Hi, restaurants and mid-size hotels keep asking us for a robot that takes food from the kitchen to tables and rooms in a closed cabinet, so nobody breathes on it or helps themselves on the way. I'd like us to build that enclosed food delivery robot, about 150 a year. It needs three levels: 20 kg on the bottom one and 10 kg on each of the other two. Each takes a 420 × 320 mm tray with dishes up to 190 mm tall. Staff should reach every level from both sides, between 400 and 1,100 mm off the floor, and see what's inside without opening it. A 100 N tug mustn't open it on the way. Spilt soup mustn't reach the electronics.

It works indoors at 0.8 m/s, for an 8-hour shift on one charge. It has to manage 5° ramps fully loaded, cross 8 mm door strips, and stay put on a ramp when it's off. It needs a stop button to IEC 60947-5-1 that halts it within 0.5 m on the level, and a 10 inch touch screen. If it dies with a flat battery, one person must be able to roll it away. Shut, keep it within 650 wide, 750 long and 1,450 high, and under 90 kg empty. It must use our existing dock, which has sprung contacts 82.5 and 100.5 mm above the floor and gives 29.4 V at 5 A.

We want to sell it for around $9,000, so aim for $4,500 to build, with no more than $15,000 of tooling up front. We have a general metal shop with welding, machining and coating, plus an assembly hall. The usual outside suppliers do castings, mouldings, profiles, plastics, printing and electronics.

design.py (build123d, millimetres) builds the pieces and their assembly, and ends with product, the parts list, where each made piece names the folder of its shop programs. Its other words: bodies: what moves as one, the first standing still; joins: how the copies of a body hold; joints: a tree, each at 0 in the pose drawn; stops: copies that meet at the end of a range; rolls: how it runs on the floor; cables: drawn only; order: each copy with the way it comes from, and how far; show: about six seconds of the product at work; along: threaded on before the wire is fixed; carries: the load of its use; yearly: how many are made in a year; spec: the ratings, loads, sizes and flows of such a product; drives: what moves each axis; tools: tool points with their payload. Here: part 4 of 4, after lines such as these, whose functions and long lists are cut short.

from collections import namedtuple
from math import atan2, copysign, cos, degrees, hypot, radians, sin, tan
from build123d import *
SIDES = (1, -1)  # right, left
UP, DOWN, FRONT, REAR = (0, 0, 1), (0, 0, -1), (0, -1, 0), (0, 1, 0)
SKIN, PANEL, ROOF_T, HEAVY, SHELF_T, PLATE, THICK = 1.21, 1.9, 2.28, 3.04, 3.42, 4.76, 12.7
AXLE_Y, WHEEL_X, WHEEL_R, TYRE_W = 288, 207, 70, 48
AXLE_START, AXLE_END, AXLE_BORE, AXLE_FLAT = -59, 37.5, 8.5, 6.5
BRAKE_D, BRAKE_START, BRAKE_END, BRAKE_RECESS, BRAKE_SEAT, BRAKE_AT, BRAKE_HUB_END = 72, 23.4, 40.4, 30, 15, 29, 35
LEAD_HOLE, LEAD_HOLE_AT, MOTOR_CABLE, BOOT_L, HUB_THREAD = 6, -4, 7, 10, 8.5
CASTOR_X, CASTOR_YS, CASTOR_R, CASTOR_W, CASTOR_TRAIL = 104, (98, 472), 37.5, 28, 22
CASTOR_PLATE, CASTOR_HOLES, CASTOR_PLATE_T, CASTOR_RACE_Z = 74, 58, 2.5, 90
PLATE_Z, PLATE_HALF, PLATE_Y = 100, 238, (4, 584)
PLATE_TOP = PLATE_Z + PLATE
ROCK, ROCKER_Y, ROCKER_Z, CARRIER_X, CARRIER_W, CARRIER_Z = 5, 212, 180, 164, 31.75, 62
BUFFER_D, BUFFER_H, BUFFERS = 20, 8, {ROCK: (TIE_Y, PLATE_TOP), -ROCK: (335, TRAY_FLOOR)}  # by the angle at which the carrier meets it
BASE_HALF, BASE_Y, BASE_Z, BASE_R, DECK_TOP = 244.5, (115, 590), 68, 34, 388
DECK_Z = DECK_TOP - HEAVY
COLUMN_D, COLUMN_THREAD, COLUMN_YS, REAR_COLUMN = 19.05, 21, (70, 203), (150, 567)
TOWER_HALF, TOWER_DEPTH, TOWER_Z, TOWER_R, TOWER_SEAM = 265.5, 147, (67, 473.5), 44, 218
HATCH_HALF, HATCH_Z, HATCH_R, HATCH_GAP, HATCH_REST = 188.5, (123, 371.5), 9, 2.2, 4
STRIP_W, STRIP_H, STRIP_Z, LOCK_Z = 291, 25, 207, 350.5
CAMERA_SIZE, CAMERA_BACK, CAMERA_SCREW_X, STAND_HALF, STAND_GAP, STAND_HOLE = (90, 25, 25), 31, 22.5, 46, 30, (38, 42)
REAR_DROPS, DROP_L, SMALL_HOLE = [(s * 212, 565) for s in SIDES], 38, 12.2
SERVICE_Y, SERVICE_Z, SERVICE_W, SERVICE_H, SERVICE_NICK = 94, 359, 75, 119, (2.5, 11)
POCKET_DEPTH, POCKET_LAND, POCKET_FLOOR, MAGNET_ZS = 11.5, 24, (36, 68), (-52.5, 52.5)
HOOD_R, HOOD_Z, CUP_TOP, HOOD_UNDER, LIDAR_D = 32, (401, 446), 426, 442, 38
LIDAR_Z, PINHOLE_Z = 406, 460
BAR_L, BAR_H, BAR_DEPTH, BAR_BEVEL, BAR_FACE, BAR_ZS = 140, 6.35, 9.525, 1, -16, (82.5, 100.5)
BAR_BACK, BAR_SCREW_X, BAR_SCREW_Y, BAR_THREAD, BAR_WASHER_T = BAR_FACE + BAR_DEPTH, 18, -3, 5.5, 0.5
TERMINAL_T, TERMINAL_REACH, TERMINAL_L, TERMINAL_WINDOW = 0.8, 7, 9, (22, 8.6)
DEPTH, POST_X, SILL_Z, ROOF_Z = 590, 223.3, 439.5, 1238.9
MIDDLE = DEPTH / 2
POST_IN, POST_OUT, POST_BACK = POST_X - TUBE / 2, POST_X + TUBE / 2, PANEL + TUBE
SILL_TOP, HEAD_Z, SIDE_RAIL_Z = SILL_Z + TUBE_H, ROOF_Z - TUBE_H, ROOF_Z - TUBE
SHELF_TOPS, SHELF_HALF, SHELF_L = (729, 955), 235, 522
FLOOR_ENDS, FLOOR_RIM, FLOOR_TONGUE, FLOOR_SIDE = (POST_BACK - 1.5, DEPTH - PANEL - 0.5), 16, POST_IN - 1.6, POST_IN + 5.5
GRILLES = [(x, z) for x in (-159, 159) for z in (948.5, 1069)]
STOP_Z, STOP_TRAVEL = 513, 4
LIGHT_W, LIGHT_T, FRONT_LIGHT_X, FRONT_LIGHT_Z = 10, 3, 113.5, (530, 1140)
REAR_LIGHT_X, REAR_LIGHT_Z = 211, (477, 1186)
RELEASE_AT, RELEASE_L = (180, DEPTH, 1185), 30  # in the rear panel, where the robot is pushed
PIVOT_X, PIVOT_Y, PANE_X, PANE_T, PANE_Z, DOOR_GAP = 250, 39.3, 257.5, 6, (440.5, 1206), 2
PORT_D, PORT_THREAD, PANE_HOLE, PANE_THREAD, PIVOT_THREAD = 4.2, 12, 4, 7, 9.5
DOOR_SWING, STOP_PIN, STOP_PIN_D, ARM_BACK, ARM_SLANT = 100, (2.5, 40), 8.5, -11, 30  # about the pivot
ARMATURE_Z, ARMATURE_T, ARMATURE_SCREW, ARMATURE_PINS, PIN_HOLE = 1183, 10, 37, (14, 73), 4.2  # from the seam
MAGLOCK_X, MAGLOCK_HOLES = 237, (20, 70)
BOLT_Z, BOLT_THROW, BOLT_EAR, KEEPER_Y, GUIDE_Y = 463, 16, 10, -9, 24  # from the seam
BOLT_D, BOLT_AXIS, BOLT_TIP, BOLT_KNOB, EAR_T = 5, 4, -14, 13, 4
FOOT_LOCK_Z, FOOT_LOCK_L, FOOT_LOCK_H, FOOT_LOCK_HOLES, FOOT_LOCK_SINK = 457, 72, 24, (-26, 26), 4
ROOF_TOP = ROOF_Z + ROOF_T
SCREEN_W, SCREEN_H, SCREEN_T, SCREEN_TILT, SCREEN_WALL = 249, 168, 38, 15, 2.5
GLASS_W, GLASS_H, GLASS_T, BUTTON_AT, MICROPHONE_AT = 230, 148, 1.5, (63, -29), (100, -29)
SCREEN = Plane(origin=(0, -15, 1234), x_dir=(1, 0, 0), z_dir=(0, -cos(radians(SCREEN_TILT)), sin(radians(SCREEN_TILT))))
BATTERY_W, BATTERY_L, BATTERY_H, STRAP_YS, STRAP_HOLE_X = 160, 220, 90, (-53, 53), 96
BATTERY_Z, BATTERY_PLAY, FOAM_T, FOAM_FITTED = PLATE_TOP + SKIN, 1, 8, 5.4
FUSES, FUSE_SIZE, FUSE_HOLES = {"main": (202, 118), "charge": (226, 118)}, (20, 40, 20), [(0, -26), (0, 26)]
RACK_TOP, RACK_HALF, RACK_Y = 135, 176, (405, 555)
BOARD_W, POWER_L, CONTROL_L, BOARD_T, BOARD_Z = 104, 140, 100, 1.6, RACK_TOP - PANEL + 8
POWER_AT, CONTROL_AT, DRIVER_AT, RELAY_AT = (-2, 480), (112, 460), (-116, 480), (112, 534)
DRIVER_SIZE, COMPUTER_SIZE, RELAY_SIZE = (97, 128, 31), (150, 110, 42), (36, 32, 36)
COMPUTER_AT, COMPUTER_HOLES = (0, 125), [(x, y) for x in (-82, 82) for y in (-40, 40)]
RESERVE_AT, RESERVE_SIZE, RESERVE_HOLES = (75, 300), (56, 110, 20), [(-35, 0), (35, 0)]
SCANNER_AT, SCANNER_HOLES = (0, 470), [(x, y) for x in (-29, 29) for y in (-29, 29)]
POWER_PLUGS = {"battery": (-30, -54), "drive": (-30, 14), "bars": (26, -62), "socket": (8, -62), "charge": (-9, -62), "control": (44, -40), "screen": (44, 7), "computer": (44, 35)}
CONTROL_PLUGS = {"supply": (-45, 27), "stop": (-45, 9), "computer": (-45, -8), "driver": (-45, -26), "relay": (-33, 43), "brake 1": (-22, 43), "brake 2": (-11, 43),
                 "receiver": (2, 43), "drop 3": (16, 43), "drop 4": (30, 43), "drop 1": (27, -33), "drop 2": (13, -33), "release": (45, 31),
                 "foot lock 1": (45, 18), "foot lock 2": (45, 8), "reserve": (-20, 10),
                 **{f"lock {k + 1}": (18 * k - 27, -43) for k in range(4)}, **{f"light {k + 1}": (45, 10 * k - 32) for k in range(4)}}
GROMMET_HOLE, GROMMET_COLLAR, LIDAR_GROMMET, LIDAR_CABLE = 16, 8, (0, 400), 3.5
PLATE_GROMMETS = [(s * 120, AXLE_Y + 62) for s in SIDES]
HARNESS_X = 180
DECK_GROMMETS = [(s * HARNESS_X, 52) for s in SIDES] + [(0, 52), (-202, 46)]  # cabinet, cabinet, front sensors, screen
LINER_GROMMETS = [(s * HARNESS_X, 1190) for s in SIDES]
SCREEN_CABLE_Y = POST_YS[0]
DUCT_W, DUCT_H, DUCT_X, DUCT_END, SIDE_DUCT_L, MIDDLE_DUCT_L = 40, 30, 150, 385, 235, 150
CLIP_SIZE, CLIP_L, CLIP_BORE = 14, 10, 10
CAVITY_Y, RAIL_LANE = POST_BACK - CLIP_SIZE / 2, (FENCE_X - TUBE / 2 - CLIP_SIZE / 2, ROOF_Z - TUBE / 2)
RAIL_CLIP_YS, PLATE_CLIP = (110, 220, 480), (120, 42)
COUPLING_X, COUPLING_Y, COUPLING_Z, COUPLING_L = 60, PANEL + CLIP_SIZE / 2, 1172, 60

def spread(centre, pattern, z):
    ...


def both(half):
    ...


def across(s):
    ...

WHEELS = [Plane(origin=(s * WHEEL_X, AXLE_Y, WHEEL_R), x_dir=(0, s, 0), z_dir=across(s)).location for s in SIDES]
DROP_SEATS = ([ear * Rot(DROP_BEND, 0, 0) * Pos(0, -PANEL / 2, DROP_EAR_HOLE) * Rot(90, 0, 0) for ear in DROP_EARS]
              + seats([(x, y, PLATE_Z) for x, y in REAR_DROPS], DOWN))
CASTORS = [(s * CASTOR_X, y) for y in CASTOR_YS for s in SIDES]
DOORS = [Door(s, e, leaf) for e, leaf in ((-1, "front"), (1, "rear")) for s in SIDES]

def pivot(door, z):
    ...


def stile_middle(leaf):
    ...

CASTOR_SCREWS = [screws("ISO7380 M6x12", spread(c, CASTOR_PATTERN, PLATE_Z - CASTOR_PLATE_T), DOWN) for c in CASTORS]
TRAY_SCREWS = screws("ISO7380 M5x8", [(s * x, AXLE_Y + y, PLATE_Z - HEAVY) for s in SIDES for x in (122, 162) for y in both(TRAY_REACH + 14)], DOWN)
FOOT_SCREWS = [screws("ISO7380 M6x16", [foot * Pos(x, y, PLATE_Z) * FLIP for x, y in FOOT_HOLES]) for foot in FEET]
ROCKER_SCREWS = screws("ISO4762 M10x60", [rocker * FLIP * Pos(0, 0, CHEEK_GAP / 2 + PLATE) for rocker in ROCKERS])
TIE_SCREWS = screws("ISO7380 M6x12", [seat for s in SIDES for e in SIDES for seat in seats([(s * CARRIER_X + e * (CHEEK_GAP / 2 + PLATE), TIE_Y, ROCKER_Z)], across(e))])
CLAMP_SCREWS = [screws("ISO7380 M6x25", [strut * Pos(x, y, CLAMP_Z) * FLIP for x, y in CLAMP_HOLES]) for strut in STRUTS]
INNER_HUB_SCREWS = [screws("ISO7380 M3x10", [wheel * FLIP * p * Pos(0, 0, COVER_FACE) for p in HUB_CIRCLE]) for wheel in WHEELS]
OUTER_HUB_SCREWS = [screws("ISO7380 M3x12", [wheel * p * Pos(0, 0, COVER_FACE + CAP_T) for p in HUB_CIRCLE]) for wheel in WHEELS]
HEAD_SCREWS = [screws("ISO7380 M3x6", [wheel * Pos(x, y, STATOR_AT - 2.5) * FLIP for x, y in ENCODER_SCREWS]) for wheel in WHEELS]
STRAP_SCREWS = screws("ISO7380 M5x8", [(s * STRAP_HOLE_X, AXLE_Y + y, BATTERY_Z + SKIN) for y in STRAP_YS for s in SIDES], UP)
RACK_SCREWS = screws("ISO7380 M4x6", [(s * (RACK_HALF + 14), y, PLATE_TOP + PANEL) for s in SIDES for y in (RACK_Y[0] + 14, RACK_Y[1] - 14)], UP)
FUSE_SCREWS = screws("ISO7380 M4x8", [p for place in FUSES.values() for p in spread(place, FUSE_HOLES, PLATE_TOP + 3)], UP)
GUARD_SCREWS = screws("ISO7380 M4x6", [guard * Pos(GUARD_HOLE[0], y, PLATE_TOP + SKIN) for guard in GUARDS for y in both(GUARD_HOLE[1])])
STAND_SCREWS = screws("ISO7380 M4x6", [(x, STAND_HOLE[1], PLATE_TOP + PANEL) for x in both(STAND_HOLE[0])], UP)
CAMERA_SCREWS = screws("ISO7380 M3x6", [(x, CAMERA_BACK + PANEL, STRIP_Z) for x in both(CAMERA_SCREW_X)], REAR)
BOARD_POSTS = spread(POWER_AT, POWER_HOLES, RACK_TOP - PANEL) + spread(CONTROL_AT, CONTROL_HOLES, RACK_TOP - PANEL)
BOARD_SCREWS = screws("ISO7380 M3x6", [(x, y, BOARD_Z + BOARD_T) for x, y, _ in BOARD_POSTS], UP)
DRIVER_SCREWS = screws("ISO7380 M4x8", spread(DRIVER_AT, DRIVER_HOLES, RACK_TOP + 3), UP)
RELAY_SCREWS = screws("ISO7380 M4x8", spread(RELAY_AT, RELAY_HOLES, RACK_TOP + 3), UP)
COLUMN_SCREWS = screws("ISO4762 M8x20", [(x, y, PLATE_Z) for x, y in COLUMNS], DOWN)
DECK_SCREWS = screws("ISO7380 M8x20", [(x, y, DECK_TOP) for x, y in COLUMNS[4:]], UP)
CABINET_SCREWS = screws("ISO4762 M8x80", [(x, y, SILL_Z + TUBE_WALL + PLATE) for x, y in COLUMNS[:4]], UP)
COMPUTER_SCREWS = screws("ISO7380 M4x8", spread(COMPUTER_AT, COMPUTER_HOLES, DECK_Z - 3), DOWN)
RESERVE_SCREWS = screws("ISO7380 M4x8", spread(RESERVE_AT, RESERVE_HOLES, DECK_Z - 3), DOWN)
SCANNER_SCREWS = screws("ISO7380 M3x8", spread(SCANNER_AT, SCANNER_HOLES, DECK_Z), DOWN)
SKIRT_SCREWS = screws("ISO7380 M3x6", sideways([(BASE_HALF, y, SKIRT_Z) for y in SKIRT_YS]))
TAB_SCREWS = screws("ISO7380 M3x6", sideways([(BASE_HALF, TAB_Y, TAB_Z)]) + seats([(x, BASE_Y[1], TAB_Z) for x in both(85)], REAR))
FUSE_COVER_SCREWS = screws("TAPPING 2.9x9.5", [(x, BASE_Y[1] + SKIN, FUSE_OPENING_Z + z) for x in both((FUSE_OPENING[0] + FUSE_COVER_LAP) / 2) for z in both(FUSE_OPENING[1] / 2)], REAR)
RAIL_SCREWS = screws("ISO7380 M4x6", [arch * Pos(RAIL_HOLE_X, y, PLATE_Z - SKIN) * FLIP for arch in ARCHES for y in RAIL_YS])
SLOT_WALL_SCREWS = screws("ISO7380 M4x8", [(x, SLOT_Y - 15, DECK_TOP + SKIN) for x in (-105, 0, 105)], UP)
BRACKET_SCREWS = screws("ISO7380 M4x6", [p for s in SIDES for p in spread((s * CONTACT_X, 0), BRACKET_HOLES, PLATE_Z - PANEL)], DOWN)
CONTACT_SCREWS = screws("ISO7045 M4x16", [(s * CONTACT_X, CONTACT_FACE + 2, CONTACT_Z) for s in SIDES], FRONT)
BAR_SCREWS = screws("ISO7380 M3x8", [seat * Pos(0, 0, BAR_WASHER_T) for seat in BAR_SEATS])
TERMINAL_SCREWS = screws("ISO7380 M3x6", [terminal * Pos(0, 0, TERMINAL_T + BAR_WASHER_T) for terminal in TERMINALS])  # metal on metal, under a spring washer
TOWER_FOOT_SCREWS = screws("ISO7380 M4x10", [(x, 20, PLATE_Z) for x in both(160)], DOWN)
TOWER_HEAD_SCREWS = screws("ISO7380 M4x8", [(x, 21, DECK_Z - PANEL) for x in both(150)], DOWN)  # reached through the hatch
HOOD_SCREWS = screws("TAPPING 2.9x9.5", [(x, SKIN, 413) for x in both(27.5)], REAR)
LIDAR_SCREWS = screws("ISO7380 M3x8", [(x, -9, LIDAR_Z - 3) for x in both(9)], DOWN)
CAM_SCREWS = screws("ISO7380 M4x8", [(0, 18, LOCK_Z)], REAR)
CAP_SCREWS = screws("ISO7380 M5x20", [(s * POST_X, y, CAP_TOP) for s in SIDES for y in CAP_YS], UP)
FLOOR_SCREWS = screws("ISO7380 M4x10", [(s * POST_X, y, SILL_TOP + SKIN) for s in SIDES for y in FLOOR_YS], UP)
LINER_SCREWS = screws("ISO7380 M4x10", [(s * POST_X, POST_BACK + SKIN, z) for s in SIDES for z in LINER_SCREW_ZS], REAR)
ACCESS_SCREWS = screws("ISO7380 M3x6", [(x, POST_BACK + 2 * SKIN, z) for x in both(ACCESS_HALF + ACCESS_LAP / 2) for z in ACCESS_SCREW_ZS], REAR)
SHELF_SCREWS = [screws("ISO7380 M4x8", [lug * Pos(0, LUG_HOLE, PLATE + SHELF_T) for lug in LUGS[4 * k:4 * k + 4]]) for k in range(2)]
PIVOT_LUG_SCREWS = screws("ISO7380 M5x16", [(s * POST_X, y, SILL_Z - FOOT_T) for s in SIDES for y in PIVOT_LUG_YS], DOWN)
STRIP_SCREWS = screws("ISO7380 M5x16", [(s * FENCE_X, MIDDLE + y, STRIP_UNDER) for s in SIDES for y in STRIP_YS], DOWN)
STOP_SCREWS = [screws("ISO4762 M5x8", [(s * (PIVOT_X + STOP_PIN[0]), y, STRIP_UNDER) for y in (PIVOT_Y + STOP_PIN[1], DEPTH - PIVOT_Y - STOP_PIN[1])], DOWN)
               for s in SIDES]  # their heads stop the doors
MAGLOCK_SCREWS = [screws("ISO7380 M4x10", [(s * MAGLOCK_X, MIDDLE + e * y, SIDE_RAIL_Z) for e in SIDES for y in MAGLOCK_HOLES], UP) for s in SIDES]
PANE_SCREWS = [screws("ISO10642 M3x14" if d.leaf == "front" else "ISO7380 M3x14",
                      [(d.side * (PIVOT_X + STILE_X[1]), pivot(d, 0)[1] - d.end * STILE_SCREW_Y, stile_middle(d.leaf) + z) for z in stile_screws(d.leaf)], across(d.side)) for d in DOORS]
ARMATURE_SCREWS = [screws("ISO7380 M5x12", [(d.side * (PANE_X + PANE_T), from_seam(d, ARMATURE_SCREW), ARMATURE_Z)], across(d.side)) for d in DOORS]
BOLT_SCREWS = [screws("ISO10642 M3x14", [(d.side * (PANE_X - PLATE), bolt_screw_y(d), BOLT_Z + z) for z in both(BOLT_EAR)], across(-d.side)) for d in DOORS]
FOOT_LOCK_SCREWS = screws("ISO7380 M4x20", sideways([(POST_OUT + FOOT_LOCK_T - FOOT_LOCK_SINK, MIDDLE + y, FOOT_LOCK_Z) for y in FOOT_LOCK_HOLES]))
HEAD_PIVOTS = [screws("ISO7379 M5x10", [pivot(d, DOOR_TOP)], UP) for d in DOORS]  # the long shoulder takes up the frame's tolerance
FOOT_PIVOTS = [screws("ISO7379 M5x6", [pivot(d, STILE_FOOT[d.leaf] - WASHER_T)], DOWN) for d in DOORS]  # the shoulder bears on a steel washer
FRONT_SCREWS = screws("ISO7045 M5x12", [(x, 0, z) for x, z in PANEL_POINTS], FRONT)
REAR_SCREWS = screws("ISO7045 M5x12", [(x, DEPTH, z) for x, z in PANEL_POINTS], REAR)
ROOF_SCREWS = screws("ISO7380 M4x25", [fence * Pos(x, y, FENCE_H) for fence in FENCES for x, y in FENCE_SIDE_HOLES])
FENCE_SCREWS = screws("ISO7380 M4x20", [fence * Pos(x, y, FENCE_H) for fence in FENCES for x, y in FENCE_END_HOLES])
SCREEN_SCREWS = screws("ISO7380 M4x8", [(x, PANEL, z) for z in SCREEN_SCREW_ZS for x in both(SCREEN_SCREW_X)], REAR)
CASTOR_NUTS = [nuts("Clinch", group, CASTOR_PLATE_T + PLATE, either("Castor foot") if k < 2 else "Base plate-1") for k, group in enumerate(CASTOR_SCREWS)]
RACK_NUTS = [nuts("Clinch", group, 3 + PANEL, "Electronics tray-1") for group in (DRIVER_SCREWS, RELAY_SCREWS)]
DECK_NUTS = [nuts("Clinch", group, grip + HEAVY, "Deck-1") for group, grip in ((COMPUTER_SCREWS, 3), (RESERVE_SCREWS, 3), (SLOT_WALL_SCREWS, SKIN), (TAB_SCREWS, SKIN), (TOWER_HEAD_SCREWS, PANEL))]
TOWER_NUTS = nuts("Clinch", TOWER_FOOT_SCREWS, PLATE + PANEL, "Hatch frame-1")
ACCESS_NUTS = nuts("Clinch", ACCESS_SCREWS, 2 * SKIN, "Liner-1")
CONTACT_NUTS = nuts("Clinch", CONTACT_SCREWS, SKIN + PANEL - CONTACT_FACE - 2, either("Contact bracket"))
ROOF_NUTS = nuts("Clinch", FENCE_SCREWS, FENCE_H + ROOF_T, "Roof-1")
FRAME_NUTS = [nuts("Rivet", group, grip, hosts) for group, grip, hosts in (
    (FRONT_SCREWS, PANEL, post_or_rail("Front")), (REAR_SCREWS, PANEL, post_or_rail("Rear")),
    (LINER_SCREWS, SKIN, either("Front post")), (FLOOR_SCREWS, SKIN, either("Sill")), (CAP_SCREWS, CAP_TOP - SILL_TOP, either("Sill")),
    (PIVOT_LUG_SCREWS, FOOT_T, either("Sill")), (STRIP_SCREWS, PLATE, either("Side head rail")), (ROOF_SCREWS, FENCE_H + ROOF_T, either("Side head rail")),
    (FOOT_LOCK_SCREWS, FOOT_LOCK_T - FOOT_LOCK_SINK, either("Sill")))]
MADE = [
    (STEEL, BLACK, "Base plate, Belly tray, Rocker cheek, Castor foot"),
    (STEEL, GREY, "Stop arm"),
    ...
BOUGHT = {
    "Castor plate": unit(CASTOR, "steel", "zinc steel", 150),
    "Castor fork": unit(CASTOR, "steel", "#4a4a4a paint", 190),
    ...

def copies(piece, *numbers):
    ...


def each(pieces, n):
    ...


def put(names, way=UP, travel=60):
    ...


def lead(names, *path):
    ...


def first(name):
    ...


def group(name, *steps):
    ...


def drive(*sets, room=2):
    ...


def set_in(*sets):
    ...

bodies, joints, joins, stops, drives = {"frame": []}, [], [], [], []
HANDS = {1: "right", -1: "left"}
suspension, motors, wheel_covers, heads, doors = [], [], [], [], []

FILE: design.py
for n, s in enumerate(SIDES, 1):
    hand, out, inward, pair = HANDS[s], across(s), across(-s), (2 * n - 1, 2 * n)
    carrier, wheel, bush_names = f"{hand} carrier", f"{hand} wheel", copies("Rocker bush", *pair)
    sleeves = each("Axle boot, Brake lead sleeve", n) + copies("Lead sleeve", *pair)
    bodies[carrier] = (each("Carrier, Castor foot, Castor plate, Axle cap, Axle, Stator, Encoder head, Brake body, Circlip", n) + bush_names + sleeves + copies("Bearing inner ring", *pair)
                       + [name for sets in (CLAMP_SCREWS, HEAD_SCREWS, FOOT_SCREWS, CASTOR_SCREWS, CASTOR_NUTS) for name in sets[n - 1].names])
    bodies[wheel] = (each("Wheel rim, Magnet ring, Hub cover, Outer hub cover, Lip seal, Encoder ring, Brake disc, Brake cap, Tyre", n)
                     + copies("Bearing outer ring", *pair) + INNER_HUB_SCREWS[n - 1].names + OUTER_HUB_SCREWS[n - 1].names)
    joints += [{"name": f"{hand} suspension", "type": "hinge", "on": "frame", "moves": carrier, "at": [s * CARRIER_X, ROCKER_Y, ROCKER_Z], "axis": across(1), "range": both(ROCK)},
               {"name": wheel, "type": "hinge", "on": carrier, "moves": wheel, "at": [s * WHEEL_X, AXLE_Y, WHEEL_R], "axis": across(1)}]
    # Both brakes hold 143 N at the tyres, 1.43 times the loaded robot's pull on its steepest ramp of 5 degrees; more would pitch the empty one
    drives.append({"joint": wheel, "by": each("Stator, Magnet ring", n), "rated": 7, "peak": 12, "speed": 660, "brake": True})
    stops += [{"joint": f"{hand} suspension", "at": angle, "between": [f"Carrier-{n}", f"Rocker buffer-{k}"]} for angle, k in zip(BUFFERS, pair)]
    joins += [[bush, f"Carrier-{n}", "press"] for bush in bush_names] + [[sleeve, f"Axle-{n}", "press"] for sleeve in sleeves]
    joins += [[f"{a}-{n}", f"{b}-{n}", "glue"] for a, b in (("Stator", "Axle"), ("Magnet ring", "Wheel rim"), ("Tyre", "Wheel rim"))]
    joins += [[f"{piece}-{n}", f"Hub cover-{n}", how] for piece, how in (("Lip seal", "press"), ("Encoder ring", "glue"))] + [[f"Circlip-{n}", f"Axle-{n}", "snap"]]
    joins += [[f"Bearing outer ring-{k}", cover, "press"] for k, cover in zip(pair, each("Hub cover, Outer hub cover", n))]
    for k, host in zip(pair, ("Base plate-1", "Belly tray-1")):
        joins += [[f"Rocker cheek-{k}", "Base plate-1", "weld"], [f"Rocker buffer-{k}", host, "glue"], [f"Cover rail-{k}", f"Wheel cover-{n}", "glue"],
                  [f"Cover magnet-{k}", f"Service pocket-{n}", "glue"], [f"Service cover-{n}", f"Cover magnet-{k}", "magnet"]]
    suspension += [group(f"{hand} foot", first(f"Castor foot-{n}"), *set_in(CASTOR_NUTS[n - 1])),
                   group(carrier, first(f"Carrier-{n}"), put(bush_names[0], out, 15), put(bush_names[1], inward, 15), put(f"Rocker sleeve-{n}", out, 40),
                         put(f"@{hand} foot", DOWN, 20), *drive(FOOT_SCREWS[n - 1])),
                   put("@" + carrier, UP, 150), put(ROCKER_SCREWS.names[n - 1], inward, 65), put(f"Rocker washer-{n}", out, 20), put(f"Rocker nut-{n}", out, 20)]
    # The rotor is screwed to its inner cover first, so that the bearing guides the magnets over the stator; the seal goes on last, over a fitting sleeve
    motors += [
        group(f"{hand} rotor", first(f"Wheel rim-{n}"), put(f"Magnet ring-{n}", out, 40), put(f"Tyre-{n}", out, 50),
              group(f"{hand} inner cover", first(f"Hub cover-{n}"), put(each("Bearing outer ring, Bearing inner ring", pair[0]), out, 20), put(f"Encoder ring-{n}", out, 20)),
              put(f"@{hand} inner cover", inward, 20), *drive(INNER_HUB_SCREWS[n - 1])),
        group(f"{hand} outer cover", first(f"Outer hub cover-{n}"), put(each("Bearing outer ring, Bearing inner ring", pair[1]), inward, 20)),
        group(f"{hand} motor", first(f"Axle-{n}"), put(f"Lead sleeve-{pair[0]}", DOWN, 10), put(f"Lead sleeve-{pair[1]}", UP, 10), put(f"Brake lead sleeve-{n}", out, 10),
              put(f"Stator-{n}", out), put(f"Encoder head-{n}", inward, 20), *drive(HEAD_SCREWS[n - 1]),
              put(f"@{hand} rotor", inward, 90), put(f"@{hand} outer cover", out, 35), put(each("Brake body, Brake disc", n), out, 20), put(f"Circlip-{n}", out, 10),
              put(f"Brake cap-{n}", out, 25), *drive(OUTER_HUB_SCREWS[n - 1]), put(f"Lip seal-{n}", inward, 45), put(f"Axle boot-{n}", inward, 15)),
        put(f"@{hand} motor", out, 120), put(f"Axle cap-{n}", DOWN, 30), *drive(CLAMP_SCREWS[n - 1])]
    wheel_covers += [group(f"{hand} wheel cover", first(f"Wheel cover-{n}"), put([*copies("Cover rail", *pair), f"Crown hook-{n}"], inward, 10)),
                     lead(f"@{hand} wheel cover", (0, 0, -15), (s * 60, 0, 0))]
    heads += [group(f"{hand} head", first(f"Head strip-{n}"), put(copies("Pivot bush", 2 * n - 1, 2 * n + 3), DOWN, 10),
                    put(copies("Door lock", n, n + 2), DOWN, 20), *drive(MAGLOCK_SCREWS[n - 1], STOP_SCREWS[n - 1])), lead(f"@{hand} head", (0, 0, -10), (s * 90, 0, 0))]
    # The frame is TIG welded, and dressed flush where panels lie on it; the tower and the hatch are spot welded, and stitched along their seams from inside
    corner = f"{hand.capitalize()} tower corner-1"
    joins += [[f"Sill-{n}", other, "weld"] for other in copies("Cross sill", 1, 2, 3) + each("Front post, Rear post", n)]
    joins += [[f"Front post-{n}", rail, "weld"] for rail in copies("Panel rail", 1, 2)]
    joins += [[f"{end} head rail-1", other, "weld"] for end in ("Front", "Rear") for other in each(f"{end} post, Side head rail", n)]
    joins += [[f"Shelf lug-{n + 2 * k}", f"{('Front', 'Rear')[k % 2]} post-{n}", "weld"] for k in range(4)]
    joins += [[corner, "Tower front-1", "weld"], [f"Service pocket-{n}", corner, "weld"], [f"Hatch hook-{n}", "Hatch-1", "weld"], [f"Crown hook-{n}", f"Wheel cover-{n}", "glue"],
              [f"Front light-{n}", "Liner-1", "glue"], [f"Rear light-{n}", f"Rear post-{n}", "glue"], [f"Battery pad-{n}", f"Battery strap-{n}", "glue"],
              [f"Hole plug-{n}", "Front panel-1", "press"], [f"Screen plug-{n}", f"Cable clip-{13 + n}", "clamp"],
              [f"Plate grommet-{n}", "Base plate-1", "snap"], [f"Liner grommet-{n}", "Liner-1", "snap"], [f"Side duct-{n}", "Deck-1", "glue"]]
    bodies[f"{hand} bolt"] = [f"Bolt-{n}"]
    joints.append({"name": f"{hand} bolt", "type": "slide", "on": f"{hand} rear door", "moves": f"{hand} bolt", "axis": REAR, "range": [0, BOLT_THROW],
                   "at": [s * (PANE_X + PANE_T + BOLT_AXIS), MIDDLE, BOLT_Z], "holds_by": each("Bolt, Bolt guide", n)})
    stops += [{"joint": f"{hand} bolt", "at": end, "between": each("Bolt, Bolt guide", n)} for end in (0, BOLT_THROW)]

for k, door in enumerate(DOORS, 1):
    n, hand, leaf = 1 if door.side > 0 else 2, HANDS[door.side], door.leaf.capitalize()
    name, out = f"{hand} {door.leaf} door", across(door.side)
    latch = [f"Bolt keeper-{n}"] if door.leaf == "front" else each("Bolt guide, Bolt", n)
    dowels = copies("Dowel pin", 2 * k - 1, 2 * k)
    bodies[name] = (each(f"{leaf} stile, {leaf} pane, {leaf} glazing bar", n) + each("Armature, Foot armature, Stop arm, Pivot washer", k) + latch[:1] + dowels
                    + [screw for sets in (PANE_SCREWS, ARMATURE_SCREWS, BOLT_SCREWS, HEAD_PIVOTS, FOOT_PIVOTS) for screw in sets[k - 1].names])
    joints.insert(0, {"name": name, "type": "hinge", "on": "frame", "moves": name, "at": pivot(door, stile_middle(door.leaf)), "axis": [0, 0, door.side * door.end],
                      "range": [0, DOOR_SWING], "after": {f"{hand} bolt": BOLT_THROW}, "holds_by": "hand"})  # shut, its magnetic lock holds it
    stops += [{"joint": name, "at": 0, "between": each("Armature, Door lock", k)},
              {"joint": name, "at": DOOR_SWING, "between": [f"Stop arm-{k}", STOP_SCREWS[n - 1].names[door.end > 0]]}]
    foot = f"{hand.capitalize()} corner cap-1" if door.leaf == "front" else f"Pivot lug-{n}"
    joins += [[f"Pivot bush-{2 * k - 1}", f"Head strip-{n}", "press"], [f"Pivot bush-{2 * k}", foot, "press"], *[[dowel, f"{leaf} stile-{n}", "press"] for dowel in dowels],
              [f"Speaker-{k}", "Front panel-1", "glue"]]
    build = [first(f"{leaf} stile-{n}"), put(f"{leaf} pane-{n}", out, 10), put(f"{leaf} glazing bar-{n}", out, 10), *drive(PANE_SCREWS[k - 1]),
             put(each("Armature, Foot armature", k), across(-door.side), 10), put(latch, out, 10), *drive(ARMATURE_SCREWS[k - 1], BOLT_SCREWS[k - 1]),
             put(dowels, UP, 20), put(f"Stop arm-{k}", UP, 10)]
    head_pivot, foot_pivot = (drive(pivots[k - 1], room=PIVOT_THREAD + 2) for pivots in (HEAD_PIVOTS, FOOT_PIVOTS))
    if door.leaf == "front":  # it goes in with its corner cap, while the rear door's bolt is drawn
        cap = group(f"{hand} cap", first(foot), put(f"Pivot bush-{2 * k}", UP, 10), put(f"Pivot washer-{k}", UP, 10))
        doors += [group(name, *build, cap, put(f"@{hand} cap", DOWN, 20), *foot_pivot), {**put("@" + name, out, 70), "aside": {f"Bolt-{n}": [0, BOLT_THROW, 0]}}, *head_pivot]
    else:
        doors = [put(f"Pivot washer-{k}", UP, 10), group(name, *build), put("@" + name, out, 70), *head_pivot, *foot_pivot, *doors]

for k, (x, y) in enumerate(CASTORS, 1):
    bodies[f"fork {k}"], bodies[f"castor wheel {k}"] = [f"Castor fork-{k}"], [f"Castor wheel-{k}"]
    joints += [{"name": f"swivel {k}", "type": "hinge", "on": f"{HANDS[copysign(1, x)]} carrier" if y < AXLE_Y else "frame", "moves": f"fork {k}", "at": [x, y, CASTOR_RACE_Z], "axis": UP},
               {"name": f"castor wheel {k}", "type": "hinge", "on": f"fork {k}", "moves": f"castor wheel {k}", "at": [x, y + CASTOR_TRAIL, CASTOR_R], "axis": across(1)}]

# Hatch and side covers come off by hand, but stand with the frame here
bodies["lock plug"], bodies["stop button"] = ["Lock plug-1", "Lock cam-1", *CAM_SCREWS.names], ["Stop button-1"]
joints += [{"name": "hatch lock", "type": "hinge", "on": "frame", "moves": "lock plug", "at": [0, 0, LOCK_Z], "axis": REAR, "range": [0, 90], "holds_by": ["Lock plug-1", "Lock body-1"]},
           {"name": "stop button", "type": "slide", "on": "frame", "moves": "stop button", "at": [0, 0, STOP_Z], "axis": REAR, "range": [0, STOP_TRAVEL],
            "holds_by": ["Stop button-1", "Stop switch-1"]}]
GROMMETS, STANDOFFS = [*copies("Deck grommet", *range(1, len(DECK_GROMMETS) + 1)), "Sealing grommet-1"], copies("Standoff", *range(1, len(BOARD_POSTS) + 1))
joins += [[grommet, "Deck-1", "snap"] for grommet in GROMMETS]
joins += [[standoff, "Electronics tray-1", "press"] for standoff in STANDOFFS]
LINER_CLIP_NAMES, RAIL_CLIP_NAMES = copies("Cable clip", *range(1, 7)), (copies("Cable clip", 7, 8, 9), copies("Cable clip", 10, 11, 12))
PANEL_CLIP_NAMES, INSERT_NAMES = copies("Cable clip", 14, 15), copies("Insert", 1, 2, 3, 4)
for names, host in ((LINER_CLIP_NAMES, "Liner-1"), *zip(RAIL_CLIP_NAMES, copies("Side head rail", 1, 2)), (["Cable clip-13"], "Base plate-1"),
                    (PANEL_CLIP_NAMES, "Front panel-1"), (INSERT_NAMES, "Screen housing-1")):
    joins += [[name, host, "glue"] for name in names]
# Clinch nuts lock into the sheet as it flows into their groove; rivet nuts are upset behind the tube's wall
for how, sets in (("press", [*CASTOR_NUTS, *RACK_NUTS, *DECK_NUTS, TOWER_NUTS, ACCESS_NUTS, CONTACT_NUTS, ROOF_NUTS]), ("crimp", FRAME_NUTS)):
    joins += [[nut, host, how] for nut_set in sets for nut, host in zip(nut_set.names, nut_set.hosts)]
joins += [["Cable sleeve-1", "Roof-1", "press"], ["Hatch frame-1", "Tower front-1", "weld"], ["Hatch stiffener-1", "Hatch-1", "weld"], ["Middle duct-1", "Deck-1", "glue"]]
# Windows and display lie on elastic foam tape, which lets them expand; the tape is not drawn
joins += [["Sensor window-1", "Hatch-1", "glue"], ["Liner pane-1", "Liner-1", "glue"], ["Dock receiver-1", "Tower front-1", "glue"],
          ["Upper window-1", "Front panel-1", "glue"], ["Lower window-1", "Front panel-1", "glue"], ["Display-1", "Screen housing-1", "glue"],
          ["Wake button-1", "Screen housing-1", "glue"]]

FOUR, TWO = range(1, 5), (1, 2)
order = [
    first("Base plate-1"), put(copies("Rocker cheek", *FOUR), UP, 10), *set_in(*CASTOR_NUTS[2:]), put([*copies("Plate grommet", *TWO), "Cable clip-13"], UP, 12),
    *[step for n in TWO for step in (group(f"bracket {n}", first(f"Contact bracket-{n}"), put(CONTACT_NUTS.names[n - 1], REAR, 12)), put(f"@bracket {n}", DOWN, 30))],
    put("Belly tray-1", DOWN), *drive(TRAY_SCREWS, BRACKET_SCREWS),
    put(copies("Rocker buffer", *FOUR), UP, 100), *suspension,
    put(copies("Cheek tie", *TWO), UP, 30), *drive(TIE_SCREWS),
    *[put(each("Castor plate, Castor fork, Castor wheel", k), DOWN, 30) for k in FOUR], *drive(*CASTOR_SCREWS, room=100),
    *motors, *[put(f"Mudguard-{n}", across(s)) for n, s in enumerate(SIDES, 1)], *drive(GUARD_SCREWS, room=100),
    put(copies("Drop sensor", 3, 4), DOWN, 45), put(copies("Panel nut M12", 4, 5), UP, 40),
    group("camera", first("Camera stand-1"), put("Depth camera-1", FRONT, 10), *drive(CAMERA_SCREWS),
          *[step for n, seat in zip(TWO, DROP_SEATS) for step in (put(f"Drop sensor-{n}", Plane(seat).z_dir, 45), put(f"Panel nut M12-{n + 1}", -Plane(seat).z_dir, 40))]),
    put("@camera"), *drive(STAND_SCREWS),
    put(["Main fuse-1", "Charge fuse-1"]), *drive(FUSE_SCREWS), put("Battery tray-1"), put("Battery-1"),
    *[step for n in TWO for step in (group(f"strap {n}", first(f"Battery strap-{n}"), put(f"Battery pad-{n}", DOWN, 10)), put(f"@strap {n}", UP, 100))], *drive(STRAP_SCREWS),
    group("electronics", first("Electronics tray-1"), put(STANDOFFS, DOWN, 10), *set_in(*RACK_NUTS),
          put(each("Power board, Control board, Motor driver, Drive relay", 1), UP, 20), *drive(BOARD_SCREWS, DRIVER_SCREWS, RELAY_SCREWS)),
    put("@electronics"), *drive(RACK_SCREWS), put(copies("Column", *range(1, 7))), *drive(COLUMN_SCREWS),
    group("tower", first("Hatch frame-1"), *set_in(TOWER_NUTS), put("Tower front-1", FRONT, 20), put("Right tower corner-1", across(1), 20), put("Left tower corner-1", across(-1), 20),
          *[step for n, s in enumerate(SIDES, 1) for step in (put(f"Service pocket-{n}", across(-s), 20), put(copies("Cover magnet", 2 * n - 1, 2 * n), across(s), 10),
                                                              put(("Main switch-1", "Charge socket-1")[n - 1], across(s), 35), put(f"Switch nut-{n}", across(-s), 25))],
          group("hatch", first("Hatch-1"), put([*copies("Hatch hook", *TWO), "Hatch stiffener-1"], REAR, 10), put("Sensor window-1", REAR, 10),
                put(["Lock body-1", "Lock plug-1"], FRONT, 25), put("Lock nut-1", REAR, 20)),
          {**lead("@hatch", (0, -1, 10), (0, -40, 0)), "turn": {"at": [0, SKIN, HATCH_Z[0] + HATCH_GAP], "axis": across(1), "angle": 8}},
          put("Lock cam-1", REAR, 20), *drive(CAM_SCREWS)),
    put("@tower", FRONT, 170), *drive(TOWER_FOOT_SCREWS, room=110),  # the deck is laid on the tower afterwards, so nothing has to slide into a gap
    group("deck", first("Deck-1"), *set_in(*DECK_NUTS), put(GROMMETS, UP, 15), put(["Computer-1", "Reserve battery-1"], DOWN, 20), put("Slot lidar-1", UP, 20), *drive(COMPUTER_SCREWS, RESERVE_SCREWS, SCANNER_SCREWS),
          put([*copies("Side duct", *TWO), "Middle duct-1"], DOWN, 10)),
    put("@deck", UP, 150), *drive(DECK_SCREWS),
    lead(TOWER_HEAD_SCREWS.names, (0, 0, -130), (0, 270, 0), (450, 0, 0)),  # the driver comes in through the open flank, and stands upright in the bay
    put("Dock receiver-1", REAR, 10), put("Lidar hood-1", FRONT, 30), *drive(HOOD_SCREWS), put("Front lidar-1", REAR, 50), *drive(LIDAR_SCREWS),
    put("Rear cover-1", UP, 420), *drive(SKIRT_SCREWS), *drive(TAB_SCREWS, room=25), *[put(f"Service cover-{n}", across(s), 10) for n, s in enumerate(SIDES, 1)],
    put("Fuse cover-1", REAR, 10), *drive(FUSE_COVER_SCREWS), *wheel_covers, *drive(RAIL_SCREWS), put("Slot wall-1", UP, 100), *drive(SLOT_WALL_SCREWS), put(copies("Riser", *FOUR), UP, 100),
    group("cabinet frame", first("Sill-1"), put(copies("Cross sill", 1, 2, 3), across(-1), 30), put("Sill-2", across(-1), 30),
          put(copies("Front post", *TWO) + copies("Rear post", *TWO), UP, 30), put(copies("Panel rail", *TWO), FRONT, 20),
          put(copies("Shelf lug", 1, 2, 5, 6), REAR, 10), put(copies("Shelf lug", 3, 4, 7, 8), FRONT, 10),
          put(each("Front head rail, Rear head rail", 1), UP, 30), put(copies("Side head rail", *TWO), UP, 30), *set_in(*FRAME_NUTS),
          put(copies("Load plate", *TWO), FRONT, 230), put(copies("Pivot lug", *TWO), DOWN, 20), *drive(PIVOT_LUG_SCREWS), put(copies("Pivot bush", 6, 8), UP, 10),
          *[put(names, across(-s), 10) for names, s in zip(RAIL_CLIP_NAMES, SIDES)]),
    put("@cabinet frame"), *drive(CABINET_SCREWS, room=100),
    {**lead("Floor-1", (0, 0, 14), (0, -31, 0), (520, 0, 0)), "turn": {"at": [0, FLOOR_ENDS[1], SILL_TOP + 10], "axis": across(-1), "angle": 22}}, *drive(FLOOR_SCREWS),
    group("liner", first("Liner-1"), *set_in(ACCESS_NUTS), put([*copies("Liner grommet", *TWO), "Liner pane-1"], REAR, 10), put(copies("Front light", *TWO) + LINER_CLIP_NAMES, FRONT, 10)),
    lead("@liner", (0, 40, 0), (0, 0, 8), (500, 0, 0)), *drive(LINER_SCREWS), put(copies("Rear light", *TWO), FRONT, 10),
    *[step for k in range(2) for step in (lead(f"Shelf-{k + 1}", (0, 0, 5), (500, 0, 0)), *drive(SHELF_SCREWS[k]))],
    *[put(f"Foot lock-{n}", across(s), 30) for n, s in enumerate(SIDES, 1)], *drive(FOOT_LOCK_SCREWS), *heads, *drive(STRIP_SCREWS, room=100), *doors,
    *[lead(CAP_SCREWS.names[2 * k:2 * k + 2], (0, 0, 60), (-s * 80, 0, 0), (0, DEPTH, 0)) for k, s in enumerate(SIDES)],  # driven from above, with the doors open
    group("contacts", first("Contact block-1"), put(copies("Contact bar", *TWO), FRONT, 12), put(copies("Bar washer", *FOUR) + copies("Ring terminal", *TWO), REAR, 12),
          put(copies("Spring washer", *TWO), REAR, 12), *drive(BAR_SCREWS, TERMINAL_SCREWS)),
    put("@contacts", FRONT, 20), *drive(CONTACT_SCREWS),
    group("front", first("Front panel-1"), put(["Upper window-1", "Lower window-1", *copies("Speaker", *FOUR), *PANEL_CLIP_NAMES], REAR, 10), put(copies("Hole plug", *TWO), FRONT, 10),
          put(["Stop switch-1", "Stop button-1"], FRONT, 30), put("Stop nut-1", REAR, 25)),
    put("@front", FRONT, 40), *drive(FRONT_SCREWS),
    group("roof", first("Roof-1"), *set_in(ROOF_NUTS)), put("@roof", UP, 50), put(copies("Roof rim", *TWO), UP, 20), *drive(ROOF_SCREWS, FENCE_SCREWS),
    put("Cable sleeve-1", UP, 45),
    group("screen", first("Screen housing-1"), put(INSERT_NAMES, REAR, 10), put("Wake button-1", across(1), 15), put("Display-1", tuple(SCREEN.z_dir), 30)),
    put("@screen", UP, 100), *drive(SCREEN_SCREWS, room=DEPTH),
    *[lead(f"Screen plug-{n}", (s * 38, 0, 0), (0, DEPTH, 0)) for n, s in enumerate(SIDES, 1)], put("Liner cover-1", REAR, 20), *drive(ACCESS_SCREWS),
    group("rear", first("Rear panel-1"), put("Brake release-1", REAR, 35), put("Panel nut M12-1", FRONT, 35)), put("@rear", REAR, 40), *drive(REAR_SCREWS),
]


def cable(d, finish, *corners, start=(), body="frame"):
    """A cable on one body, straight from corner to corner with round bends."""
    points = [Vector(p) for p in corners]
    ways = [(b - a).normalized() for a, b in zip(points, points[1:])]
    through = [(points[0], ways[0])]
    for k in range(1, len(ways)):
        legs = [(points[k + i] - points[k + i - 1]).length / (1.05 if k + i in (1, len(ways)) else 2.05) for i in (0, 1)]
        reach = min(5 * d, *legs)
        through += [(points[k] - ways[k - 1] * reach, ways[k - 1]), (points[k] + ways[k] * reach, ways[k])]
    through.append((points[-1], ways[-1]))
    return {"d": d, "finish": finish, "through": [*start, *[[body, [round(v, 1) for v in p], [round(v, 3) for v in way]] for p, way in through]]}


def drop(place, lane):
    """The last two corners of a cable that comes along a lane and falls to a socket."""
    return (*place[:2], lane), place


def ducted(duct, slot, z, place):
    """Corners through the right (1), middle (0) or left (-1) duct, and on to a socket."""
    x, mouth = duct * DUCT_X + 7 * slot, DUCT_END - (SIDE_DUCT_L if duct else MIDDLE_DUCT_L)
    return (x, mouth - 22, z), (x, DUCT_END + 22, z), *drop(place, z)


def power(plug, pole=0):
    return spread((POWER_AT[0] + pole, POWER_AT[1]), [POWER_PLUGS[plug]], BOARD_Z + BOARD_T)[0]


def control(plug):
    return spread(CONTROL_AT, [CONTROL_PLUGS[plug]], BOARD_Z + BOARD_T)[0]


def driver(x, y):
    return DRIVER_AT[0] + x, DRIVER_AT[1] + y, RACK_TOP + DRIVER_SIZE[2]


def relay(x, y):
    return RELAY_AT[0] + x, RELAY_AT[1] + y, RACK_TOP + RELAY_SIZE[2]


def fuse(which, end, beside=0):
    return FUSES[which][0] + beside, FUSES[which][1] + 15 * end, PLATE_TOP + FUSE_SIZE[2]


def computer(x, end):
    """A socket in the computer's front (-1) or rear (1) face."""
    return x, COMPUTER_AT[1] + end * COMPUTER_SIZE[1] / 2, SOCKET_ROW


def coupling(s):
    """The contacts of the right or left screen plug."""
    return s * COUPLING_X, COUPLING_Y, COUPLING_Z


def jumper(d, finish, a, b, lane):
    return cable(d, finish, *drop(a, lane)[::-1], *drop(b, lane))

# Rails; all are under 30 V and free of the frame, so nothing needs an earth
#   25.9 V, 30 A: battery > main fuse (40 A) > main switch > power board (F1, 30 A) > drive relay > motor driver; 4 mm2 wire, XT60 plugs
#   25.9 V, 4 A: main switch > power board (F2, 7.5 A, beside F1 and not behind it) > converters and control board; both fuses lie behind the fuse cover
#   25.9 V, 1.3 A: control board (F1, 1.5 A) > both brakes (0.6 A), and 47 ohms that charge the driver's capacitors for 1 s before the relay closes
#   29.4 V, 5 A in: contact bars or charge socket > power board (two diodes each) > charge fuse (7.5 A) > main fuse > battery
#     The diodes keep bars and socket dead; the charge joins on the battery's side of the main switch, so with that off the battery charges and all else but the brake release is dead
#   27 V, 0.7 A: reserve battery > control board > stop button > brake release > both brakes, only while there is no main power
#   12 V, 3 A: power board U1 > control board (2.1 A): locks (0.75 A), lights (1.1 A), relay coil (0.15 A), drop sensors (0.1 A)
#   12 V, 3 A: power board U2 > screen (0.8 A, 1.5 A while it speaks)
#   12 V, 3 A: power board U3 > computer (2.1 A with what its USB sockets feed)
#   5 V: the computer's USB sockets > both lidars, depth camera; control board U2 > microcontroller, door sensors, dock receiver
# Loads
#   Each motor (12 A peak), its Hall sensors and encoder: one channel of the motor driver, by one hybrid cable through the axle; its brake's cores run on to the control board
#   Stop button: its first contact feeds the driver's quick-stop input, which halts it at 0.9 m/s2 (0.36 m); 1.2 s after its second opens, a timer drops relay, precharge and brakes
#   The control board compares both contacts, and reads the voltage behind the relay: a welded contact or a bridged lead bars the next start
#   Brake release, a key in the rear panel: it frees the brakes only while it is held turned, and breaks the relay's coil circuit
#     It is fed through the stop button, which overrides it at once; the control board reads it, and overrides it above 0.5 m/s
#   It halts with a tenth of its charge left, which feeds the release; with no main power, a relay on the control board falls back and joins the reserve battery to the same key
#     The board's speed limit then sleeps, and letting go of the key brakes; the board tries the reserve on a load before each trip, and a weak one bars the start
#   Drop sensors: each has its own input on the control board and conducts while it sees the floor, so a drop or a cut lead at any one halts it
#     The front pair meets the floor 0.45 m ahead of the castors, and takes 55 mm down as a drop; with their delay, a stop from 0.81 m/s takes 0.38 m
#     The rear pair looks down 115 mm behind the castors; the driver limits reversing to 0.3 m/s, from which a stop takes 56 mm
#   The depth camera sees the floor and what stands on it from 0.4 m ahead
#   The computer reads the battery's charge, current and temperature (RS485), and the control board the dock's voltage on the bars
#   Speakers and wake button: the screen's amplifier and input. Computer to driver: RS485; to control board: serial; to screen: Ethernet
#   The screen's two leads pass its sleeve with their plugs on, and are mated behind the liner cover
# A grey or black cable holds all the cores of its unit; ties to the columns, the leads' labels and the bodies of the boards' plugs are not drawn
RED, DARK, SIGNAL = "red rubber", "black rubber", "grey rubber"
SOCKET_Y, SOCKET_Z, SWITCH_X = AXLE_Y - BATTERY_L / 2 - 6, BATTERY_Z + 68, TOWER_HALF - POCKET_DEPTH - 19
RISE_Z, CEILING, POLE, SOCKET_ROW = 414, LINER_GROMMETS[0][1], 3.6, DECK_Z - 18
LOW, MID, HIGH = DECK_Z - 23, DECK_Z - 15, DECK_Z - 7  # rows in the ducts
cables = [
    cable(4.5, RED, (6, SOCKET_Y, SOCKET_Z), (6, fuse("main", 1)[1], SOCKET_Z), *drop(fuse("main", 1), SOCKET_Z)),
    cable(4.5, RED, *drop(fuse("main", -1), 300)[::-1], (FUSES["main"][0], SERVICE_Y, LOW - 8), (SWITCH_X, SERVICE_Y, LOW - 8)),
    cable(2.5, RED, *drop(fuse("charge", 1), 270)[::-1], (DUCT_X, 128, 330), *ducted(1, 0, LOW, power("charge"))),
    jumper(2.5, RED, fuse("charge", -1), fuse("main", -1, 4), 150),
    cable(4.5, RED, (SWITCH_X, SERVICE_Y, LOW), (DUCT_X + 14, SERVICE_Y, LOW), *ducted(1, 2, LOW, power("battery", POLE))[1:]),
    cable(4.5, DARK, (-6, SOCKET_Y, SOCKET_Z), (-6, 128, SOCKET_Z), (115, 128, SOCKET_Z), (115, 120, 290), (DUCT_X + 7, 120, 330), *ducted(1, 1, LOW, power("battery", -POLE))),
    jumper(4.5, RED, power("drive", POLE), relay(10, 0), 205),
    jumper(4.5, RED, relay(-10, 0), driver(36.5, 50), 205),
    jumper(4.5, DARK, power("drive", -POLE), driver(36.5, 14), 200),
    jumper(4, DARK, power("control"), control("supply"), 175),
    jumper(3, DARK, control("relay"), relay(0, 10), 215),
    jumper(3, DARK, (RESERVE_AT[0] + 17, RESERVE_AT[1] + 40, DECK_Z - RESERVE_SIZE[2]), control("reserve"), 345),
    jumper(3, SIGNAL, control("driver"), driver(36.5, 32), 222),
    cable(3, SIGNAL, (0, SOCKET_Y, SOCKET_Z), (0, 150, SOCKET_Z), (0, 150, 290), (-40, 210, 290), (-40, 210, SOCKET_ROW), computer(-40, 1)),
    cable(3.5, SIGNAL, (CAMERA_SIZE[0] / 2, 22, STRIP_Z), (75, 22, STRIP_Z), (75, 45, 240), (40, 45, 320), (40, 45, SOCKET_ROW), computer(40, -1)),
    cable(5, DARK, (-SWITCH_X, SERVICE_Y, LOW), (-DUCT_X - 14, SERVICE_Y, LOW), *ducted(-1, -2, LOW, power("socket"))[1:]),
    cable(4, DARK, computer(14, 1), *ducted(0, 2, SOCKET_ROW, power("computer"))[1:]),
    cable(3.5, SIGNAL, computer(40, 1), (40, 192, SOCKET_ROW), *ducted(0, 2, HIGH, control("computer"))),
    cable(3.5, SIGNAL, computer(-14, 1), *ducted(0, -2, SOCKET_ROW, driver(36.5, -20))[1:]),
    cable(LIDAR_CABLE, SIGNAL, (0, SCANNER_AT[1] - 38.5, DECK_TOP + 12), (0, 420, DECK_TOP + 12), (0, 412, DECK_TOP + 24), (*LIDAR_GROMMET, DECK_TOP + 24), (*LIDAR_GROMMET, SOCKET_ROW), computer(0, 1)),
    cable(2.5, SIGNAL, (0, LIDAR_D / 2, LIDAR_Z + 8), (0, 49, LIDAR_Z + 8), (0, 49, SOCKET_ROW), computer(0, -1)),
    cable(2, SIGNAL, (0, SKIN + 6, PINHOLE_Z), (0, 26, PINHOLE_Z), (-3, 26, 428), (-3, 54, 428), (-3, 54, 335), (-7, 190, 335), *ducted(0, -1, LOW, control("receiver"))),
    cable(3.5, SIGNAL, (8, CAVITY_Y - 1.8, STOP_Z), (35, CAVITY_Y - 1.8, STOP_Z), (35, CAVITY_Y - 1.8, 422), (3, 54, 422), (3, 54, 335), (7, 190, 335), *ducted(0, 1, LOW, control("stop"))),
]
for s, z, finish in zip(SIDES, BAR_ZS, (DARK, RED)):  # charging bars: along the plate and up the right front column
    x, y, lane, column = s * TERMINAL_REACH, PLATE_CLIP[1] + 1.5 * s, PLATE_TOP + CLIP_SIZE / 2, POST_X - COLUMN_D / 2 - 1.3
    cables.append(cable(2.5, finish, (x, BAR_BACK + TERMINAL_L, z), (x, y - 9, z), (x, y, lane), (column, y, lane), (column, COLUMN_YS[0] + 1.5 * s, 150), (column, COLUMN_YS[0] + 1.5 * s, 320),
                        *ducted(1, -1.5 + s / 2, LOW, power("bars", 2 * s))))
for s, finish, z, ending in ((-1, DARK, LOW, ducted(-1, -1, MID, power("screen"))), (1, SIGNAL, 345, [(-110, 46, 345), (-60, 46, SOCKET_ROW), computer(-60, -1)])):  # screen
    lane = DECK_GROMMETS[3][0] + 2.5 * s
    cables.append(cable(4, finish, coupling(-1), (-125, COUPLING_Y, COUPLING_Z), (-155, CAVITY_Y, 1166 + 2.5 * s), (lane, CAVITY_Y, 1166 + 2.5 * s), (lane, CAVITY_Y, RISE_Z),
                        (lane, DECK_GROMMETS[3][1], RISE_Z), (lane, DECK_GROMMETS[3][1], z), *ending))
for n, s in enumerate(SIDES):
    # Motor cable: out of the hollow axle, in a loop that takes up the suspension's travel, and up through the plate
    (x, y), carrier = PLATE_GROMMETS[n], f"{HANDS[s]} carrier"
    inside = [[carrier, [s * (WHEEL_X + z), AXLE_Y, WHEEL_R], across(-s)] for z in (LEAD_HOLE_AT, AXLE_START - BOOT_L - 2)]
    cables.append(cable(MOTOR_CABLE, DARK, (s * 55, y - 33, WHEEL_R), (s * 55, y, WHEEL_R), (x, y, WHEEL_R), (x, y, 235 + 10 * n), *drop(driver(-12 * s, -50), 235 + 10 * n), start=inside))
    # Its cores part at the cross hole: three phases and the Hall sensors go down, the encoder up, the brake on through the axle
    cores = [(1.6, [(u, 0, LEAD_HOLE_AT + v), (u, -33, LEAD_HOLE_AT + v)]) for u in both(0.85) for v in both(0.85)]
    cores += [(2.5, [(0, 0, LEAD_HOLE_AT), (0, 21.5, LEAD_HOLE_AT)])]
    cores += [(1.2, [(u, 0, LEAD_HOLE_AT), (u, 0, AXLE_END + 1.5), (u, -BRAKE_RECESS / 2, AXLE_END + 1.5)]) for u in both(0.8)]
    cables += [cable(d, SIGNAL, *[(WHEELS[n] * Pos(p)).position for p in way], body=carrier) for d, way in cores]
    cables.append(jumper(3, DARK, driver(-12 * s, -42), control(f"brake {n + 1}"), 228 + 5 * n))
    # Foot lock and front drop sensor go through the side duct, the rear drop sensor straight to the control board
    front, onward = ((DROP_SEATS[n] * Pos(0, 0, -DROP_L - z)).position for z in (0, 20))
    rear, sill_x, (x, y) = REAR_DROPS[n], s * (POST_OUT + 3.5), (s * (HARNESS_X + 4.8), DECK_GROMMETS[n][1])
    cables += [cable(3, DARK, (sill_x, MIDDLE - FOOT_LOCK_L / 2, FOOT_LOCK_Z), (sill_x, 170, FOOT_LOCK_Z), (sill_x, 170, 425), (x, 110, 425), (x, y, 425), (x, y, MID),
                     *ducted(s, 2 * s, MID, control(f"foot lock {n + 1}"))),
               cable(3, SIGNAL, front, onward, (s * DUCT_X, 90, 330), *ducted(s, 0, MID, control(f"drop {n + 1}"))),
               cable(3, SIGNAL, *drop((*rear, PLATE_Z + DROP_L), 240)[::-1], (s * 185, 535, 240), *drop(control(f"drop {n + 3}"), 240))]
    # Cabinet harness: up through the deck, behind the front panel, and back along the side head rail
    lock_x = s * (2 * MAGLOCK_X - PANE_X + ARMATURE_T)
    release = [("release", 0, 0, [(535, RELEASE_AT[2]), (RELEASE_AT[0], 548, RELEASE_AT[2]), (RELEASE_AT[0], DEPTH - RELEASE_L, RELEASE_AT[2])])] * (s > 0)
    for k, (plug, dx, dy, ending) in enumerate((
            (f"lock {n + 1}", 2.2, 2.2, [(MIDDLE - 45, CEILING), (lock_x, MIDDLE - 45, CEILING)]),
            (f"lock {n + 3}", 2.2, -2.2, [(MIDDLE + 45, CEILING), (lock_x, MIDDLE + 45, CEILING)]),
            (f"light {n + 3}", -2.2, -2.2, [(520, 1180), (s * REAR_LIGHT_X, 540, 1180), (s * REAR_LIGHT_X, DEPTH - POST_BACK - LIGHT_T, 1180)]),
            (f"light {n + 1}", -2.2, 2.2, None), *release)):
        x, y, rail_x, rail_z = s * (HARNESS_X + dx), DECK_GROMMETS[n][1] + dy, s * (RAIL_LANE[0] + dx), RAIL_LANE[1] - dy
        rise = [*ducted(s, s * (k - 2), HIGH, control(plug))[::-1], (x, y, LOW), (x, y, RISE_Z + dy), (x, CAVITY_Y + dy, RISE_Z + dy)]
        if ending:
            (down_y, down_z), *rest = ending
            cables.append(cable(3, DARK, *rise, (x, CAVITY_Y + dy, 1120), (x, 10 + dy, 1155), (x, 10 + dy, CEILING - dy), (x, 55, CEILING - dy), (rail_x, 80, rail_z), (rail_x, down_y, rail_z), (rail_x, down_y, down_z), *rest))
        else:
            light = s * FRONT_LIGHT_X, POST_BACK - 2
            cables.append(cable(3, DARK, *rise, (x, CAVITY_Y + dy, 495), (*light, 495), (*light, FRONT_LIGHT_Z[0])))
    # The screen's leads: on the left its supply and Ethernet, on the right the speakers', which run on to each upper speaker and from there to the lower one
    cables.append(cable(4.5 - 1.5 * s, DARK, (3 * s, SCREEN_CABLE_Y, ROOF_TOP + 22), (3 * s, SCREEN_CABLE_Y, 1198), (3 * s, COUPLING_Y, COUPLING_Z), coupling(s)))
    x, (low, high) = s * GRILLES[-1][0], (z for _, z in GRILLES[:2])
    for pole, finish in zip(SIDES, (RED, DARK)):
        y = SCREEN_CABLE_Y + pole
        cables += [cable(1.4, finish, coupling(1), (120, y, COUPLING_Z), (120, y, 1150), (x, y, 1150), (x, y, high + 11)), cable(1.4, finish, (x, y, high - 11), (x, y, low + 11))]
for pole, finish in zip(SIDES, (RED, DARK)):  # wake button
    v, w = BUTTON_AT[0] + 1.5 * pole, BUTTON_AT[1]
    cables.append(cable(1.4, finish, *[SCREEN.from_local_coords(p) for p in ((SCREEN_W / 2 - 12, v, w), (60, v, w), (60, v, -22))]))

product = {
    "name": "Enclosed food delivery robot",
    "yearly": 150,
    "pieces": {**{name: {"folder": name.lower().replace(" ", "_"), "material": material, "finish": finish}
                  for material, finish, names in MADE for name in names.split(", ")}, **BOUGHT},
    "bodies": bodies, "joins": joins, "joints": joints, "stops": stops, "drives": drives, "cables": cables, "order": order,
    "rolls": {"along": FRONT, "wheels": [[f"{HANDS[s]} wheel", f"Tyre-{n}"] for n, s in enumerate(SIDES, 1)] + [[f"castor wheel {k}", f"Castor wheel-{k}"] for k in FOUR]},
    "tools": [{"on": "Floor-1", "at": [0, MIDDLE, SILL_TOP + SKIN], "payload_kg": 20},
              *[{"on": f"Shelf-{k}", "at": [0, MIDDLE, z], "payload_kg": 10} for k, z in enumerate(SHELF_TOPS, 1)]],
    "carries": [{"on": ["Floor-1"], "newtons": 200}, {"on": ["Shelf-1"], "newtons": 100}, {"on": ["Shelf-2"], "newtons": 100}],
    "show": [{"move": {"roll": 700}, "seconds": 1.6},
             {"move": {"right bolt": BOLT_THROW, "left bolt": BOLT_THROW}, "seconds": 0.4},
             {"light": True, "move": {f"{HANDS[d.side]} {d.leaf} door": 95 for d in DOORS}, "seconds": 1.4},
             {"move": {f"{HANDS[d.side]} {d.leaf} door": 0 for d in DOORS}, "seconds": 1.2},
             {"move": {"right bolt": 0, "left bolt": 0}, "seconds": 0.4},
             {"move": {"roll": 600, **{f"swivel {k}": 180 for k in FOUR}}, "seconds": 0.6},
             {"move": {"roll": 0}, "seconds": 1.2}],
    # The watts are the mean over a shift: 61 at 12 V, which is 69 before the converters, and 25 for drives and brakes; 8 hours take 83% of the battery
    # The drives' peak of 600 W is left out
    "spec": {"size": [550, 648, 1315], "grams": 70000, "volts": 25.9, "watts": 94, "run_hours": 8},
}
